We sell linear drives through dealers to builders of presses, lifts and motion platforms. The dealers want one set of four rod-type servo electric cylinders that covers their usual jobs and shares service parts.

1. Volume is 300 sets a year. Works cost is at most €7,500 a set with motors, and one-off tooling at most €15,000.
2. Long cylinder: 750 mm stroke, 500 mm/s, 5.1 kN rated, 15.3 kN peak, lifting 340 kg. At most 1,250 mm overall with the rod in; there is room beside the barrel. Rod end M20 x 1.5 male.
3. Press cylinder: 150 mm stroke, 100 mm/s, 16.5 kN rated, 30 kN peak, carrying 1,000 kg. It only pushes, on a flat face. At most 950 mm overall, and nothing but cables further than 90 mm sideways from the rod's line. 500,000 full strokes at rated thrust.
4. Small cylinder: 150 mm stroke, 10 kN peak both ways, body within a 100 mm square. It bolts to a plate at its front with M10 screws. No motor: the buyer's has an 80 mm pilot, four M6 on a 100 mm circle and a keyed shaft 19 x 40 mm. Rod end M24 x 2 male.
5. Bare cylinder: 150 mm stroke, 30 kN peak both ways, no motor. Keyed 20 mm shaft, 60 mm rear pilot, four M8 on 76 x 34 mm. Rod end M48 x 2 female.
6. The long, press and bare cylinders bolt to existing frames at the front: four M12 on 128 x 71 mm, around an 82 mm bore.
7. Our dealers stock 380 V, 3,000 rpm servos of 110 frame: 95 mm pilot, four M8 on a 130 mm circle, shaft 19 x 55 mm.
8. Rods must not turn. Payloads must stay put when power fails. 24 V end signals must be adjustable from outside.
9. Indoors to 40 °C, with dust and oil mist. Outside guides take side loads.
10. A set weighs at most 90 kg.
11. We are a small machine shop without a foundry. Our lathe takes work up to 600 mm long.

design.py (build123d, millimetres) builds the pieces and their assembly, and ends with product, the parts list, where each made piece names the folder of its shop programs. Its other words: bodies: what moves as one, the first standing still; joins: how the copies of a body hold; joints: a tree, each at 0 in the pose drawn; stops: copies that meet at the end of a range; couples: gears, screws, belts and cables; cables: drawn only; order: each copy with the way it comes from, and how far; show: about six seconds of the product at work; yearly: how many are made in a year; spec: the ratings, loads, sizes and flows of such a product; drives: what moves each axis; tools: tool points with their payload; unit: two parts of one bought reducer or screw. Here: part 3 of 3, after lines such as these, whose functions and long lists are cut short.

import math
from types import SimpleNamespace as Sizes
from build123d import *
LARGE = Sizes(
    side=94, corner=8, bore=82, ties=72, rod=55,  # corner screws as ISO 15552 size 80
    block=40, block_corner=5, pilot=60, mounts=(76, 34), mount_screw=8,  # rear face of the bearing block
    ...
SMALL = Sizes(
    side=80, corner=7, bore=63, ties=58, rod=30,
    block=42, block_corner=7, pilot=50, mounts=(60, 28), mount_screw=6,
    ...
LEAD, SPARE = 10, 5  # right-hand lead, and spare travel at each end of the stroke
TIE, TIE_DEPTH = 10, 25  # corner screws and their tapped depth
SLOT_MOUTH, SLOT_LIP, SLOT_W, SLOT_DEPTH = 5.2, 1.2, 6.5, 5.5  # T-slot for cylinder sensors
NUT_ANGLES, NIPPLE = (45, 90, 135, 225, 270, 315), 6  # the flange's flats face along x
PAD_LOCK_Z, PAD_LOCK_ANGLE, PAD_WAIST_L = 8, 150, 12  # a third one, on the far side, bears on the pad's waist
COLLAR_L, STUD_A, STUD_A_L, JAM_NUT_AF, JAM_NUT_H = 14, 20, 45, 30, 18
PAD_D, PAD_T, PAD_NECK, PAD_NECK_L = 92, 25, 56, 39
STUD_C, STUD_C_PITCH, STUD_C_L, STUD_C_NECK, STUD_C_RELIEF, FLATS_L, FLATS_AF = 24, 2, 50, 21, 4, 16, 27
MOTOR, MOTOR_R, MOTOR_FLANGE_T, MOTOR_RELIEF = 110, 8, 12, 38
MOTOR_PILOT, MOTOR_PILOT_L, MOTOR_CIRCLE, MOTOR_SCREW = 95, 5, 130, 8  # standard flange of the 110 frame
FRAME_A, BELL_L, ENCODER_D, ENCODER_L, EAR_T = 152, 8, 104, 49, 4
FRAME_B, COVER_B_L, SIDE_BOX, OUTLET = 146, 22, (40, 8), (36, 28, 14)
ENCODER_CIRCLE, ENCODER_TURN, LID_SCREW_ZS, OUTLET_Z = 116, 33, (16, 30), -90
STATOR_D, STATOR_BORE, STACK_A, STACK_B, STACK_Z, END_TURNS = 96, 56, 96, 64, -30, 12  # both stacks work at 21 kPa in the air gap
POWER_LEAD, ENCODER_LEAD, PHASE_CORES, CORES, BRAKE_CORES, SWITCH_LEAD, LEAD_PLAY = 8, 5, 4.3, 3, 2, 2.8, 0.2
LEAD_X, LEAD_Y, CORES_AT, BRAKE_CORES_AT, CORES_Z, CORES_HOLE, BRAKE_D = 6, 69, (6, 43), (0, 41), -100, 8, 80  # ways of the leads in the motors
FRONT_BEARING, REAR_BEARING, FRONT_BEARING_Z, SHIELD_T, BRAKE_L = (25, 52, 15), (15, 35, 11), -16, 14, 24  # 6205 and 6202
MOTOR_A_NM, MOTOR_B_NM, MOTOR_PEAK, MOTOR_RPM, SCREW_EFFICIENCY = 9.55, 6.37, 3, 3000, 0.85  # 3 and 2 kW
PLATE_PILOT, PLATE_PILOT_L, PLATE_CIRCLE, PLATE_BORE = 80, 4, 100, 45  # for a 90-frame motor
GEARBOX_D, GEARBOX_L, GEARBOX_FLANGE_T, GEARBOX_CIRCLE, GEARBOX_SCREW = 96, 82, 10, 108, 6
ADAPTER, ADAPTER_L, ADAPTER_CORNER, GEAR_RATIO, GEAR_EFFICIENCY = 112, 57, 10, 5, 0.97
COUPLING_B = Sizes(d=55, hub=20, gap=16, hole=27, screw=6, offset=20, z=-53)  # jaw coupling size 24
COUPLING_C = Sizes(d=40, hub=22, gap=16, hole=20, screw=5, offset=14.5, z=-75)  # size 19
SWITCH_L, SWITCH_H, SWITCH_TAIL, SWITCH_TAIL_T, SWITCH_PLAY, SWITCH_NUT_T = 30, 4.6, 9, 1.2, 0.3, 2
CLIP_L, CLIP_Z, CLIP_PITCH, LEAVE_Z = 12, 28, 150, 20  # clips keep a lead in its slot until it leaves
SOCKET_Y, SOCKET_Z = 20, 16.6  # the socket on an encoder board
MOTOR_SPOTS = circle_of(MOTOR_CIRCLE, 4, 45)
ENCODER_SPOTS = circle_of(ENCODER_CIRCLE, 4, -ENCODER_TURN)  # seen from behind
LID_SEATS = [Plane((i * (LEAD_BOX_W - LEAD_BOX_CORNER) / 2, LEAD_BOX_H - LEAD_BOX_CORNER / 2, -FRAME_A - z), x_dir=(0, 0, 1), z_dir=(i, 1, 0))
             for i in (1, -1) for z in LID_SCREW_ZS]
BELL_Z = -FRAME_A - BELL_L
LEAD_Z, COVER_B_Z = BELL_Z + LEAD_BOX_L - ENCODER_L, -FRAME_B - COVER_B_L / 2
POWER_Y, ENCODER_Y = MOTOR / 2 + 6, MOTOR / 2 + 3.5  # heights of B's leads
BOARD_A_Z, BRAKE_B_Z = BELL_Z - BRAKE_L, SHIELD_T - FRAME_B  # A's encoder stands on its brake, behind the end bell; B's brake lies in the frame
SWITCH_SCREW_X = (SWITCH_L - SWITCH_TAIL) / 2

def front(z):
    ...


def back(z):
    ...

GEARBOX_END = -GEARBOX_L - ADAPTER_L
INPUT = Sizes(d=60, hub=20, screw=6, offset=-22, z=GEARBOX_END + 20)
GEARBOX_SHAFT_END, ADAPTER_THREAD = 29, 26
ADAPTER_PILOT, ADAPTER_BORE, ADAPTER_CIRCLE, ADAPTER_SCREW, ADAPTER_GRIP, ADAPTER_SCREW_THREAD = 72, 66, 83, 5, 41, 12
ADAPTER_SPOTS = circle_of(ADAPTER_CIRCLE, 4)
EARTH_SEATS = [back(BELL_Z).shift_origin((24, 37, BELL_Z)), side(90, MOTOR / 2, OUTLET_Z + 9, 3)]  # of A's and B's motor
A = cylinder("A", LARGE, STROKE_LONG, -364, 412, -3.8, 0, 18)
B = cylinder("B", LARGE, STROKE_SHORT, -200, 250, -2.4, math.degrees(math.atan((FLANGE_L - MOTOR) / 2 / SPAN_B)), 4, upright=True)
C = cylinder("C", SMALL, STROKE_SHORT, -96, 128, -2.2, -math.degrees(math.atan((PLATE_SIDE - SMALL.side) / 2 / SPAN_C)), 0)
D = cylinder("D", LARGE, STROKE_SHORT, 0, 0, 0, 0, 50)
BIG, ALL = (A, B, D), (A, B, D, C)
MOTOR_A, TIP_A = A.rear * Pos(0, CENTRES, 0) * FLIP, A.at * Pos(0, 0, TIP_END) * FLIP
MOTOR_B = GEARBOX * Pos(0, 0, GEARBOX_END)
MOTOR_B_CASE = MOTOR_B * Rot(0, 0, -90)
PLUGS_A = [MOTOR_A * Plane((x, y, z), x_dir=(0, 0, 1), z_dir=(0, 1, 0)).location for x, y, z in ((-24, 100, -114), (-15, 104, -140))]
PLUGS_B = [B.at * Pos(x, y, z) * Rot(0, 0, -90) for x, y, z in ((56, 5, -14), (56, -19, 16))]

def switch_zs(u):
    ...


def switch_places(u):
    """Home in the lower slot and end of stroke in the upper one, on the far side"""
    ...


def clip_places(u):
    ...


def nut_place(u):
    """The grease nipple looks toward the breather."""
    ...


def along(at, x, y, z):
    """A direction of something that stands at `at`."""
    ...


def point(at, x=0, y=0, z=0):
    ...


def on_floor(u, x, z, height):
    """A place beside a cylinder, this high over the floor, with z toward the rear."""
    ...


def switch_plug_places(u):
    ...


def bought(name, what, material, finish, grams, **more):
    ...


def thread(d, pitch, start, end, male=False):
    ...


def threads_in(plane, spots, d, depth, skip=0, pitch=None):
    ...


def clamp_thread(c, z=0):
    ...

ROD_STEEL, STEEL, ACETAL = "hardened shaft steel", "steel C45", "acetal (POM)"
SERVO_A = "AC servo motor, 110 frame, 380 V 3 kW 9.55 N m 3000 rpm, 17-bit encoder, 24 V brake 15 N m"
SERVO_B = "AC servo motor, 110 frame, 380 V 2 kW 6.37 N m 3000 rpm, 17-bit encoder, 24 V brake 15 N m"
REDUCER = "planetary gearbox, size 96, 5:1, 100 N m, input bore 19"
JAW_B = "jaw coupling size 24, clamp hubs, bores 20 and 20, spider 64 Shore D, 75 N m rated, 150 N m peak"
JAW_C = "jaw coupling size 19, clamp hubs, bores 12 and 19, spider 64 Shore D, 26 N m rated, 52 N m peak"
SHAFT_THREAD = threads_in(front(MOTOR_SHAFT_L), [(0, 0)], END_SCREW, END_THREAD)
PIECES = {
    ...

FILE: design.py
    **bought("Shim", "shim ring 50 x 62 x 0.5, steel, DIN 988", "steel", "bright steel", 4.1),
    **bought("Small shim", "shim ring 25 x 35 x 0.5, steel, DIN 988", "steel", "bright steel", 1.85),
    **bought("Locknut", "self-locking slotted precision locknut M25x1.5, 15 high", "steel", "blackened steel", 68, threads=[thread(LARGE.journal, LARGE.journal_pitch, 0, LARGE.locknut_t)]),
    **bought("Small locknut", "self-locking slotted precision locknut M15x1, 14 high", "steel", "blackened steel", 52, threads=[thread(SMALL.journal, SMALL.journal_pitch, 0, SMALL.locknut_t)]),
    **bought("Circlip", "shaft circlip DIN 471 15 x 1, groove 14.3 x 1.1", "spring steel", "blackened spring steel", 0.7),
    **bought("Bore circlip", "bore circlip DIN 472 28 x 1.2, groove 29.4 x 1.3", "spring steel", "blackened spring steel", 1.8),
    **bought("Wear ring", "moulded split piston guide ring 82 x 79 x 9.7, which springs shut", ACETAL, "brown plastic", 5, flexible=True),
    **bought("Small wear ring", "moulded split piston guide ring 63 x 60 x 9.7, which springs shut", ACETAL, "brown plastic", 4, flexible=True),
    **bought("Magnet ring", "split rubber-bonded NdFeB magnet ring for an 82 mm bore, Br 0.4 T, magnetised along its axis", "rubber", "dark grey plastic", 12),
    **bought("Small magnet ring", "split rubber-bonded magnet ring for a 63 mm bore", "rubber", "dark grey plastic", 9),
    **bought("Long key", "parallel key DIN6885 A 6 x 6 x 28, steel C45", STEEL, "bright steel", 7.5),
    **bought("Short key", "parallel key DIN6885 A 6 x 6 x 20, steel C45", STEEL, "bright steel", 5.3),
    **bought("Small key", "parallel key DIN6885 A 4 x 4 x 20, steel C45", STEEL, "bright steel", 2.4),
    **bought("Limit switch", "magnetic cylinder sensor that drops into a T-slot, 24 V PNP 100 mA", "PA6", "black plastic", 3),
    **bought("Switch nut", "quarter-turn nut M3 for a sensor slot", "steel", "zinc steel", 0.3, threads=threads_in(front(-SLOT_LIP), [(0, 0)], 3, SWITCH_NUT_T)),
    **bought("Slot clip", "cable clip for a sensor slot", "TPE", "grey plastic", 0.2),
    **bought("Switch plug", "moulded cable plug M8 A, 3 pins, 60 V 3 A", "TPU", "black plastic", 6),
    **bought("Screw pulley", "timing pulley HTD 8M, 26 teeth, 30 mm belt, one flange, bore 20, keyway", "aluminium", "aluminium", 280),
    **bought("Motor pulley", "timing pulley HTD 8M, 26 teeth, 30 mm belt, one flange, bore 19, keyway", "aluminium", "aluminium", 285),
    **bought("Belt", "timing belt round-tooth 8 mm, 30 wide, endless, 448 long, 56 teeth", "rubber", "black rubber", 75, flexible=True),
    **bought("Coupling hub", JAW_B, "aluminium", "aluminium", 130, threads=clamp_thread(COUPLING_B)), **bought("Coupling spider", JAW_B, "TPU", "green plastic", 12),
    **bought("Small screw hub", JAW_C, "aluminium", "aluminium", 75, threads=clamp_thread(COUPLING_C)), **bought("Small spider", JAW_C, "TPU", "green plastic", 6),
    **bought("Small motor hub", JAW_C, "aluminium", "aluminium", 65, threads=clamp_thread(COUPLING_C)),
    **bought("Gearbox case", REDUCER, "aluminium", "aluminium", 1350, threads=threads_in(back(-GEARBOX_L), ADAPTER_SPOTS, ADAPTER_SCREW, ADAPTER_SCREW_THREAD)),
    **bought("Motor adapter", "adapter flange from size 96 to a 110-frame motor", "aluminium", "#9fa2a6 paint", 1150,
             threads=threads_in(back(GEARBOX_END), MOTOR_SPOTS, MOTOR_SCREW, ADAPTER_THREAD)),
    **bought("Gearbox output", REDUCER, "steel", "bright steel", 700), **bought("Gearbox input", REDUCER, "steel", "blackened steel", 600, threads=clamp_thread(INPUT, INPUT.z)),
    **bought("Access plug", "ribbed blanking plug for a 12 mm hole", "rubber NBR", "black rubber", 1),
    **bought("Motor A frame", SERVO_A, "aluminium", "black paint", 1700),
    **bought("Motor A end bell", SERVO_A, "aluminium", "black paint", 330, threads=threads_in(back(BELL_Z), ENCODER_SPOTS, 4, BELL_L)),
    **bought("Motor A cover", SERVO_A, "aluminium", "black paint", 350, threads=[t for seat in LID_SEATS for t in threads_in(seat, [(0, 0)], 3, 8)]),
    **bought("Motor A grommet", SERVO_A, "rubber NBR", "black rubber", 2),
    **bought("Motor B frame", SERVO_B, "aluminium", "aluminium", 1850), **bought("Motor B cover", SERVO_B, "PA6", "black plastic", 130),
    **bought("Motor B outlet", SERVO_B, "PA6", "black plastic", 15),
    **{name: entry for k, servo, stator_g, rotor_g in (("A", SERVO_A, 3950, 2230), ("B", SERVO_B, 2800, 1650)) for name, entry in {
        **bought(f"Motor {k} stator", servo, "electrical steel and copper", "copper", stator_g),
        **bought(f"Motor {k} rotor", servo, "steel", "bright steel", rotor_g, threads=SHAFT_THREAD),
        **bought(f"Motor {k} brake", servo, "steel", "zinc steel", 850),
        **bought(f"Motor {k} encoder board", servo, "FR4", "green plastic", 15),
        **bought(f"Motor {k} earth screw", servo, "steel", "zinc steel", 0.8),
        **bought(f"Motor {k} front bearing", servo, "bearing steel", "ground steel", 128),
        **bought(f"Motor {k} rear bearing", servo, "bearing steel", "ground steel", 45)}.items()},
    **{name: entry for colour in ("Black", "White") for name, entry in {
        **bought(f"{colour} power plug", "keyed motor power plug, 6 pins, 600 V 25 A", "PA6", f"{colour.lower()} plastic", 12),
        **bought(f"{colour} encoder plug", "keyed encoder plug, 8 pins, 5 V", "PA6", f"{colour.lower()} plastic", 14)}.items()},
}


def copies(name, first=1, count=1):
    return [f"{name}-{k}" for k in range(first, first + count)]


def own(u, name, count=1):
    """The copies of a piece in this cylinder; a small cylinder has pieces of its own, but for some screws, keys and switches."""
    if u is C and f"Small {name.lower()}" in PIECES:
        return copies(f"Small {name.lower()}", 1, count)
    return copies(name, 1 + count * ALL.index(u), count)


def by_length(u, name):
    return [{"A": f"Long {name}-1", "B": f"Short {name}-1", "D": f"Short {name}-2", "C": f"Small {name}-1"}[u.name]]


def rings(u, which):
    return copies(f"Small bearing {which} ring", 1, 2) if u is C else own(u, f"Thrust bearing {which} ring", 2)


def clips(u):
    return copies("Slot clip", 1 + sum(len(clip_places(v)) for v in ALL[:ALL.index(u)]), len(clip_places(u)))


def guide_of(u):
    return {"A": "Rod guide-1", "B": "Bright rod guide-1", "D": "Rod guide-2", "C": "Front cap-1"}[u.name]


ROD_ENDS = {"A": ["Collar stud-1", "Jam nut-1"], "B": ["Pad-1", "Pad screw-1"], "C": ["Flatted stud-1"], "D": []}
ROD_TIPS = {"A": COLLAR_L + STUD_A_L, "B": PAD_NECK_L + PAD_T, "C": FLATS_L + STUD_C_L, "D": 0}
LOCKED = [("Long rod-1", "Piston-1"), ("Short rod-1", "Piston-2"), ("Short rod-2", "Piston-3"), ("Small rod-1", "Small piston-1"),
          ("Collar stud-1", "Long rod-1"), ("Flatted stud-1", "Small rod-1")]
SHAFT_KEYS = {"A": "Long key-1", "B": "Short key-1", "D": "Short key-2", "C": "Small key-1"}
SMALL_COUPLING = ["Small screw hub-1", "Small spider-1", "Small motor hub-1"]  # the motor's hub pulls out through the plate, to be clamped on the buyer's motor
LARGE_COUPLING = ["Coupling hub-1", "Coupling spider-1", "Coupling hub-2"]
TIP = ["Tip ring-1", "Tip bearing outer ring-1", "Bore circlip-1"]
ON_SCREW = {"A": ["Screw pulley-1", "Pulley washer-1", "Pulley screw-1", "Tip bearing inner ring-1", "Circlip-1"],
            "B": LARGE_COUPLING + ["Clamp screw-1", "Clamp screw-2", "Gearbox output-1", "Short key-3"],
            "C": SMALL_COUPLING + copies("Small clamp screw", 1, 2), "D": []}


def rod_body(u):
    return (own(u, "Piston") + by_length(u, "ball nut") + by_length(u, "rod") + own(u, "Nut screw", len(NUT_ANGLES)) + own(u, "Wear ring", 2) + own(u, "Magnet ring")
            + own(u, "Guide key", 2) + own(u, "Key screw", 2) + (own(u, "Grease nipple") + own(u, "Rod screw", 2) if u in BIG else []) + ROD_ENDS[u.name])


def screw_body(u):
    return by_length(u, "ball screw") + rings(u, "inner") + own(u, "Spacer") + own(u, "Locknut") + [SHAFT_KEYS[u.name]] + ON_SCREW[u.name]


def travel(u):
    return [-SPARE - u.out, u.stroke + SPARE - u.out]


def put(names, at=None, way=(0, 0, 1), far=60):
    return {"put": [names] if isinstance(names, str) else names, **({"from": along(at, *way), "travel": far} if at else {})}


def group(name, *steps):
    return {"group": name, "steps": list(steps)}


def servo_parts(k):
    return [f"{name}-1" for name in PIECES if name.startswith(f"Motor {k} ")]


AHEAD, BEHIND, ABOVE, BELOW, NEAR, FAR = (0, 0, 1), (0, 0, -1), (0, 1, 0), (0, -1, 0), (1, 0, 0), (-1, 0, 0)


def cylinder_steps(u):
    """From the ball screw to the closed cylinder with a bare shaft."""
    k, at, long = u.name, u.at, u.length + 120
    steps = [put(by_length(u, "ball screw") + by_length(u, "ball nut")), put(own(u, "Piston"), at, AHEAD, long), put(own(u, "Nut screw", len(NUT_ANGLES)), at, BEHIND, 30),
             *[{"put": [name], "in_place": "opened"} for name in own(u, "Wear ring", 2) + own(u, "Magnet ring")],
             *[put(name, at, way, 20) for names in (own(u, "Guide key", 2), own(u, "Key screw", 2)) for name, way in zip(names, (ABOVE, BELOW))]]
    if u is A:
        steps += [group("tip", put("Tip ring-1"), put(["Tip bearing outer ring-1", "Tip bearing inner ring-1"], at, BEHIND), {"put": ["Bore circlip-1"], "in_place": "opened"}),
                  put("@tip", at), {"put": ["Circlip-1"], "in_place": "opened"}]
    steps += [put(by_length(u, "rod"), at, AHEAD, long)]
    if u in BIG:
        steps += [*[put(name, at, way, 10) for name, way in zip(own(u, "Rod screw", 2), (ABOVE, BELOW))], put(own(u, "Grease nipple"), nut_place(u), NEAR, 10)]
    steps += [
        group(f"block {k}", put(own(u, "Bearing block")), *[put(list(pair), at) for pair in zip(rings(u, "outer"), rings(u, "inner"))],
              put(own(u, "Shim"), at), put(own(u, "Gland"), at), put(own(u, "Gland screw", u.s.gland_screws), at), put(own(u, "Rear bumper"), at)),
        put(f"@block {k}", at, BEHIND, 130), put(own(u, "Spacer"), at, BEHIND, 90), put(own(u, "Locknut"), at, BEHIND), put(SHAFT_KEYS[k], at, ABOVE, 10),
        put(by_length(u, "barrel"), at, AHEAD, long + 120), put(own(u, "Block screw", 4), at, BEHIND)]
    large = [put(own(u, "Front flange"), at), {"put": own(u, "Rod seal"), "in_place": "opened"}] if u in BIG else []  # the seal is folded into its groove
    steps += [group(f"guide {k}", put(guide_of(u)), put(own(u, "Rod bush"), at, BEHIND, 90), *large, put(own(u, "Wiper"), at), put(own(u, "Front bumper"), at, BEHIND)),
              put(f"@guide {k}", at, AHEAD, 220)]
    if u in BIG:
        return steps + [put(own(u, "Flange screw", 4), at), put(own(u, "Breather"), nut_place(u), NEAR, 15)]
    return steps + [put(copies("Cap screw", 1, 4), at), put(copies("Flush breather", 1, 2), at, ABOVE, 10)]


def switch_steps(u):
    """From outside, on the closed cylinder."""
    nuts = [{**put(name, u.at, FAR, 10), "turn": {"at": point(at, SWITCH_SCREW_X), "axis": along(at, *AHEAD), "angle": 90}}
            for name, at in zip(own(u, "Switch nut", 2), switch_places(u))]
    return [put(own(u, "Limit switch", 2), u.at, FAR, 10), *nuts, put(own(u, "Switch screw", 2), u.at, FAR, 10), put(clips(u), u.at, FAR, 10)]


DRIVE_STEPS = {
    "A": [put("Collar stud-1", A.at), put("Jam nut-1", A.at), put("Belt case-1", A.at, BEHIND, 80), put(copies("Case screw", 1, 4), A.at, BEHIND, 90),
          group("motor A", put(servo_parts("A")), put(copies("Encoder cover screw", 1, 4), A.at),
                *[put(copies("Lead box screw", first, 2), MOTOR_A, (i, 1, 0), 10) for first, i in ((1, 1), (3, -1))], put("Long key-2", A.at, ABOVE, 10)),
          put("@motor A", A.at, AHEAD, 70), put(copies("Nut strip", 1, 2), A.at, BEHIND, 70), put(copies("Motor screw", 1, 4), A.at, AHEAD, 50),
          put("Eccentric-1", A.at, BEHIND, 70), put("Eccentric screw-1", A.at, BEHIND, 70),
          put(["Screw pulley-1", "Motor pulley-1"], A.at, BEHIND, 70), put("Belt-1", A.at, BEHIND), put(copies("Pulley washer", 1, 2), A.at, BEHIND),
          put(copies("Pulley screw", 1, 2), A.at, BEHIND), put("Case cover-1", A.at, BEHIND), put(copies("Cover screw", 1, 4), A.at, BEHIND),
          put(copies("Top screw", 1, 2), A.at, AHEAD, 80), put("Earth screw-1", A.at, NEAR, 15),
          put(["Black power plug-1", "Black encoder plug-1"], A.at, ABOVE)],
    "B": [put("Pad-1", B.at), put("Pad screw-1", B.at * Rot(0, 0, PAD_LOCK_ANGLE), NEAR, 10),
          put(LARGE_COUPLING, B.at, BEHIND), put("Clamp screw-1", B.at, ABOVE, 30), put("Clamp screw-2", B.at, BELOW, 30),
          put("Coupling housing-1", B.at, BEHIND, 90), put(copies("Housing screw", 1, 4), B.at, BEHIND, 90),
          group("gearbox", put(["Gearbox case-1", "Gearbox output-1", "Gearbox input-1"]), put("Short key-3", B.at, BELOW, 10), put("Clamp screw-3", B.at, ABOVE, 80)),
          put("@gearbox", B.at, BEHIND), put(copies("Gearbox screw", 1, 4), B.at, BEHIND, 120),
          put("Motor adapter-1", B.at, BEHIND, 70), put(copies("Adapter screw", 1, 4), B.at, BEHIND, 80),
          group("motor B", put(servo_parts("B")), put("Long key-3", B.at, ABOVE, 10)), put("@motor B", B.at, BEHIND, 70), put(copies("Motor screw", 5, 4), B.at, BEHIND, 50),
          put("Access plug-1", B.at, ABOVE, 10), put(["White power plug-1", "White encoder plug-1"], B.at, NEAR, 20)],
    "C": [put("Flatted stud-1", C.at), put(SMALL_COUPLING, C.at, BEHIND), put("Small clamp screw-1", C.at, ABOVE, 30), put("Small clamp screw-2", C.at, BELOW, 30),
          put("Small coupling housing-1", C.at, BEHIND, 110), put("Motor plate-1", C.at, BEHIND), put(copies("Plate screw", 1, 4), C.at, BEHIND, 120)],
    "D": []}


def lead(d, *places, finish="black rubber"):
    """places: (frame, point, direction)"""
    return {"d": d, "finish": finish, "through": [["frame", point(at, *p), along(at, *Vector(*way).normalized())] for at, p, way in places]}


def switch_leads(u):
    """Along its slot to the rear, then out and down to its plug."""
    leads, deep = [], SWITCH_H / 2 - SLOT_DEPTH
    for upper, (at, plug, z) in enumerate(zip(switch_places(u), switch_plug_places(u), switch_zs(u))):
        places = [(at, (-SWITCH_L / 2, 0, deep), FAR), (at, (LEAVE_Z - z, 0, deep), FAR), (at, (LEAVE_Z - z - 16, 0, 4), (-1, 0, 0.5))]
        over = [(plug, (14, 0, -40), AHEAD)] if upper else []
        leads.append(lead(SWITCH_LEAD, *places, *over, (plug, (0, 0, 0), AHEAD)))
    return leads


def floor_b(z, height):
    return on_floor(B, 62, z, height), (0, 0, 0), BEHIND


# Supply rails; the breaker, contactor, drives, braking resistor and stop button stand in the cabinet, which is left out:
#   380 V three-phase from each motor's servo drive, which trips on overload; A 7 A rated and 21 A peak, B 5 A and 10 A:
#     power lead, 4 x 1 mm2 for the phases and earth, to its keyed plug; the earth core ends on a screw of its own in the motor
#   24 V 0.8 A from each drive's brake output, cut by the stop button: two more cores of 0.35 mm2 in that motor's power lead
#   5 V 0.2 A from each drive: shielded encoder lead, to its keyed plug
#   24 V 0.1 A from the controller: each limit switch, on a three-core lead with an M8 plug, to a limit input
JACKET_Z, JACKET_B = BELL_Z - 10, (OUTLET[1] / 2 - 3, POWER_Y, OUTLET_Z)  # where the leads part into their cores
EARTH = "green and yellow plastic"

CABLES = [
    lead(POWER_LEAD, *[(MOTOR_A, p, way) for p, way in [
        ((LEAD_X, LEAD_Y, JACKET_Z), AHEAD), ((LEAD_X, LEAD_Y, LEAD_Z), AHEAD), ((6, 85, -118), (0, 1, 0.9)), ((2, 118, -106), ABOVE), ((-4, 143, -81), AHEAD), ((-12, 118, -56), BELOW),
        ((-22, 85, -64), BELOW), ((-24, 60, -89), BEHIND), ((-24, 85, -114), ABOVE)]], (PLUGS_A[0], (0, 0, 0), AHEAD)),
    lead(ENCODER_LEAD, *[(MOTOR_A, p, way) for p, way in [
        ((-LEAD_X, LEAD_Y, JACKET_Z), AHEAD), ((-LEAD_X, LEAD_Y, LEAD_Z), AHEAD), ((-8, 76, -120), (0, 0.5, 1)), ((-10, 92, -82), (0, 0.3, 1)), ((-24, 120, -62), ABOVE), ((-16, 148, -90), BEHIND),
        ((-10, 130, -108), BELOW), ((-6, 104, -106), BELOW), ((-8, 87, -123), BEHIND)]], (PLUGS_A[1], (0, 0, 0), AHEAD)),
    lead(PHASE_CORES, (MOTOR_A, (LEAD_X, LEAD_Y, JACKET_Z), BEHIND), (MOTOR_A, (LEAD_X, 56, JACKET_Z - 13), BELOW),
         *[(MOTOR_A, (*CORES_AT, z), AHEAD) for z in (JACKET_Z, BELL_Z, BELL_Z + SHIELD_T, STACK_Z - STACK_A - END_TURNS)]),  # to the winding
    lead(BRAKE_CORES, (MOTOR_A, (LEAD_X, LEAD_Y, JACKET_Z), BEHIND), (MOTOR_A, (1, 55, JACKET_Z - 12), BELOW), (MOTOR_A, (*BRAKE_CORES_AT, JACKET_Z - 4), (0, -1, 0.5))),  # to the brake
    lead(BRAKE_CORES, (MOTOR_A, (LEAD_X, LEAD_Y, JACKET_Z), BEHIND), (MOTOR_A, (10, 50, JACKET_Z - 14), BELOW), (MOTOR_A * EARTH_SEATS[0].location, (0, 0, 3), BEHIND), finish=EARTH),
    lead(BRAKE_CORES, (MOTOR_B_CASE, JACKET_B, FAR), (MOTOR_B_CASE * EARTH_SEATS[1].location, (-2.5, 0, 2), NEAR), finish=EARTH),
    lead(CORES, (MOTOR_A, (-LEAD_X, LEAD_Y, JACKET_Z), BEHIND), (MOTOR_A, (-LEAD_X, 48, BOARD_A_Z - SOCKET_Z + 1), BELOW),
         (MOTOR_A, (-4, SOCKET_Y + 3, BOARD_A_Z - SOCKET_Z + 1), BELOW)),
    lead(PHASE_CORES, (MOTOR_B_CASE, JACKET_B, FAR), (MOTOR_B_CASE, (0, MOTOR / 2, CORES_Z), BELOW), (MOTOR_B_CASE, (0, STATOR_D / 2 - 3, CORES_Z), BELOW)),
    lead(BRAKE_CORES, (MOTOR_B_CASE, JACKET_B, FAR), (MOTOR_B_CASE, (0, MOTOR / 2, CORES_Z - 1), BELOW), (MOTOR_B_CASE, (0, STATOR_D / 2 - 1.5, CORES_Z - 7), BEHIND),
         (MOTOR_B_CASE, (0, BRAKE_D / 2, BRAKE_B_Z + 12), BELOW)),  # to the brake
    lead(CORES, (MOTOR_B_CASE, (SIDE_BOX[0] / 2 - 4, ENCODER_Y, COVER_B_Z), FAR), (MOTOR_B_CASE, (0, 44, COVER_B_Z - 2), BELOW),
         (MOTOR_B_CASE, (0, SOCKET_Y + 3, 2 - FRAME_B - SOCKET_Z), BELOW)),
    lead(POWER_LEAD, *[(MOTOR_B_CASE, (OUTLET[1] / 2 + x, POWER_Y, OUTLET_Z), NEAR) for x in (-3, 4)], floor_b(-300, POWER_LEAD / 2), floor_b(-80, POWER_LEAD / 2), (PLUGS_B[1], (0, 0, 0), AHEAD)),
    lead(ENCODER_LEAD, *[(MOTOR_B_CASE, (SIDE_BOX[0] / 2 + x, ENCODER_Y, COVER_B_Z), NEAR) for x in (-4, 4)], (on_floor(B, 69, -375, 2.5), (0, 0, 0), BEHIND),
         (on_floor(B, 69, -300, 2.5), (0, 0, 0), BEHIND), floor_b(-230, 11), floor_b(-120, 13), (PLUGS_B[0], (0, 0, 0), AHEAD)),
    *[cable for u in ALL for cable in switch_leads(u)]]

THRUST_A, THRUST_B = [round(torque * 2000 * math.pi * SCREW_EFFICIENCY / LEAD, -1) for torque in (MOTOR_A_NM, MOTOR_B_NM * GEAR_RATIO * GEAR_EFFICIENCY)]
ROD_SPEED = MOTOR_RPM * LEAD / 60
THRUST_LIMIT, THRUST_LIMIT_C = 30000, 10000  # what the load paths of the two frame sizes bear

product = {
    "name": "Servo electric cylinders, set of four",
    "yearly": 300,
    "pieces": PIECES,
    "bodies": {
        "frame": ["Long barrel-1", *TIP],
        **{f"rod {u.name}": rod_body(u) for u in ALL}, **{f"screw {u.name}": screw_body(u) for u in ALL},
        "rotor A": ["Motor A rotor-1", "Long key-2", "Motor pulley-1", "Pulley washer-2", "Pulley screw-2"],
        "rotor B": ["Motor B rotor-1", "Long key-3", "Gearbox input-1", "Clamp screw-3"]},
    "joins": [
        *[[*own(u, name), guide_of(u), how] for u in ALL for name, how in (("Rod bush", "press"), ("Wiper", "press"), ("Front bumper", "glue"))],
        *[[*own(u, "Rear bumper"), *own(u, "Gland"), "glue"] for u in ALL],
        *[[guide_of(u), *own(u, "Front flange"), "glue"] for u in BIG],  # retaining compound, which also seals the joint
        *[[*pair, "glue"] for pair in LOCKED],  # thread locker
        *[[clip, *by_length(u, "barrel"), "snap"] for u in ALL for clip in clips(u)],
        *[[SHAFT_KEYS[u.name], *by_length(u, "ball screw"), "press"] for u in ALL],
        *[[inner, *by_length(u, "ball screw"), "press"] for u in ALL for inner in rings(u, "inner")],
        ["Long key-2", "Motor A rotor-1", "press"], ["Long key-3", "Motor B rotor-1", "press"], ["Short key-3", "Gearbox output-1", "press"],
        ["Tip bearing inner ring-1", "Long ball screw-1", "press"], ["Tip bearing outer ring-1", "Tip ring-1", "press"],
        ["Coupling hub-1", "Short ball screw-1", "clamp"], ["Coupling hub-2", "Gearbox output-1", "clamp"], ["Gearbox input-1", "Motor B rotor-1", "clamp"],
        ["Small screw hub-1", "Small ball screw-1", "clamp"], ["Access plug-1", "Motor adapter-1", "press"]],
    "joints": [
        *[{"name": f"rod {u.name}", "type": "slide", "on": "frame", "moves": f"rod {u.name}", "at": point(u.piston), "axis": along(u.at, *AHEAD), "range": travel(u)} for u in ALL],
        *[{"name": name, "type": "hinge", "on": "frame", "moves": name, "at": point(at), "axis": along(u.at, *AHEAD)}
          for name, u, at in [(f"screw {u.name}", u, u.at * Pos(0, 0, u.s.bearing_z - u.s.bearing_w)) for u in ALL] + [("rotor A", A, MOTOR_A), ("rotor B", B, MOTOR_B)]]],
    "stops": [{"joint": f"rod {u.name}", "at": at, "between": pair} for u in ALL
              for at, pair in zip(travel(u), (by_length(u, "ball nut") + own(u, "Rear bumper"), own(u, "Piston") + own(u, "Front bumper")))],
    "couples": [
        *[{"follows": f"screw {u.name}", "drive": f"rod {u.name}", "ratio": -360 / LEAD, "between": by_length(u, "ball screw") + by_length(u, "ball nut"), "unit": True} for u in ALL],
        {"follows": "rotor A", "drive": "screw A", "between": ["Motor pulley-1", "Screw pulley-1"], "belt": "Belt-1"},
        {"follows": "rotor B", "drive": "screw B", "ratio": GEAR_RATIO, "between": ["Gearbox input-1", "Gearbox output-1"], "unit": True}],
    "drives": [
        {"joint": "rod A", "by": ["Motor A stator-1", "Motor A rotor-1"], "rated": THRUST_A, "peak": MOTOR_PEAK * THRUST_A, "speed": ROD_SPEED, "brake": True},
        # B's drive limits the torque to what the load path bears
        {"joint": "rod B", "by": ["Motor B stator-1", "Motor B rotor-1"], "rated": THRUST_B, "peak": THRUST_LIMIT, "speed": round(ROD_SPEED / GEAR_RATIO), "brake": True}],
    "tools": [{"on": name, "at": point(u.end, z=ROD_TIPS[u.name]), "payload_kg": kg} for u, name, kg in ((A, "Collar stud-1", 340), (B, "Pad-1", 1000))],
    "cables": CABLES,
    "order": [step for u in (A, B, C, D) for step in (
        group(f"cylinder {u.name}", *cylinder_steps(u), *DRIVE_STEPS[u.name], *switch_steps(u)),
        {"put": [f"@cylinder {u.name}"], "from": [0, 0, 1], "travel": 300}, {"put": own(u, "Switch plug", 2), "from": [0, 0, 1], "travel": 120})],
    "show": [
        {"move": {"rod A": 380, "rod B": 72, "rod C": 150, "rod D": 100}, "seconds": 1.3},
        {"move": {"rod A": 732, "rod B": 146, "rod C": 60, "rod D": -50}, "seconds": 1.3},
        {"move": {"rod A": 350, "rod B": 70, "rod C": 150, "rod D": 100}, "seconds": 1.3},
        {"move": {"rod A": -18, "rod B": -4, "rod C": 0, "rod D": -50}, "seconds": 1.3},
        {"move": {"rod A": 0, "rod B": 0, "rod C": 0, "rod D": 0}, "seconds": 0.8}],
    "spec": {
        "grams": 72000,
        "volts": 380, "watts": 5000,
        "loads": [{"on": name, "newtons": newtons, "way": along(u.at, *way), "at": point(u.end, z=ROD_TIPS[u.name])}
                  for u, name, newtons in ((A, "Collar stud-1", MOTOR_PEAK * THRUST_A), (B, "Pad-1", THRUST_LIMIT), (C, "Flatted stud-1", THRUST_LIMIT_C), (D, "Short rod-2", THRUST_LIMIT))
                  for way in ((BEHIND,) if u is B else (BEHIND, AHEAD))],  # a pad only pushes
        "mates": [["Collar stud-1", "M20x1.5"], ["Flatted stud-1", "M24x2"], ["Short rod-2", "M48x2"], ["Motor plate-1", f"PCD {PLATE_CIRCLE}"],
                  ["Front cap-1", f"holes {SMALL.ties}"], ["Cap screw-1", f"M{TIE}"]]},
}
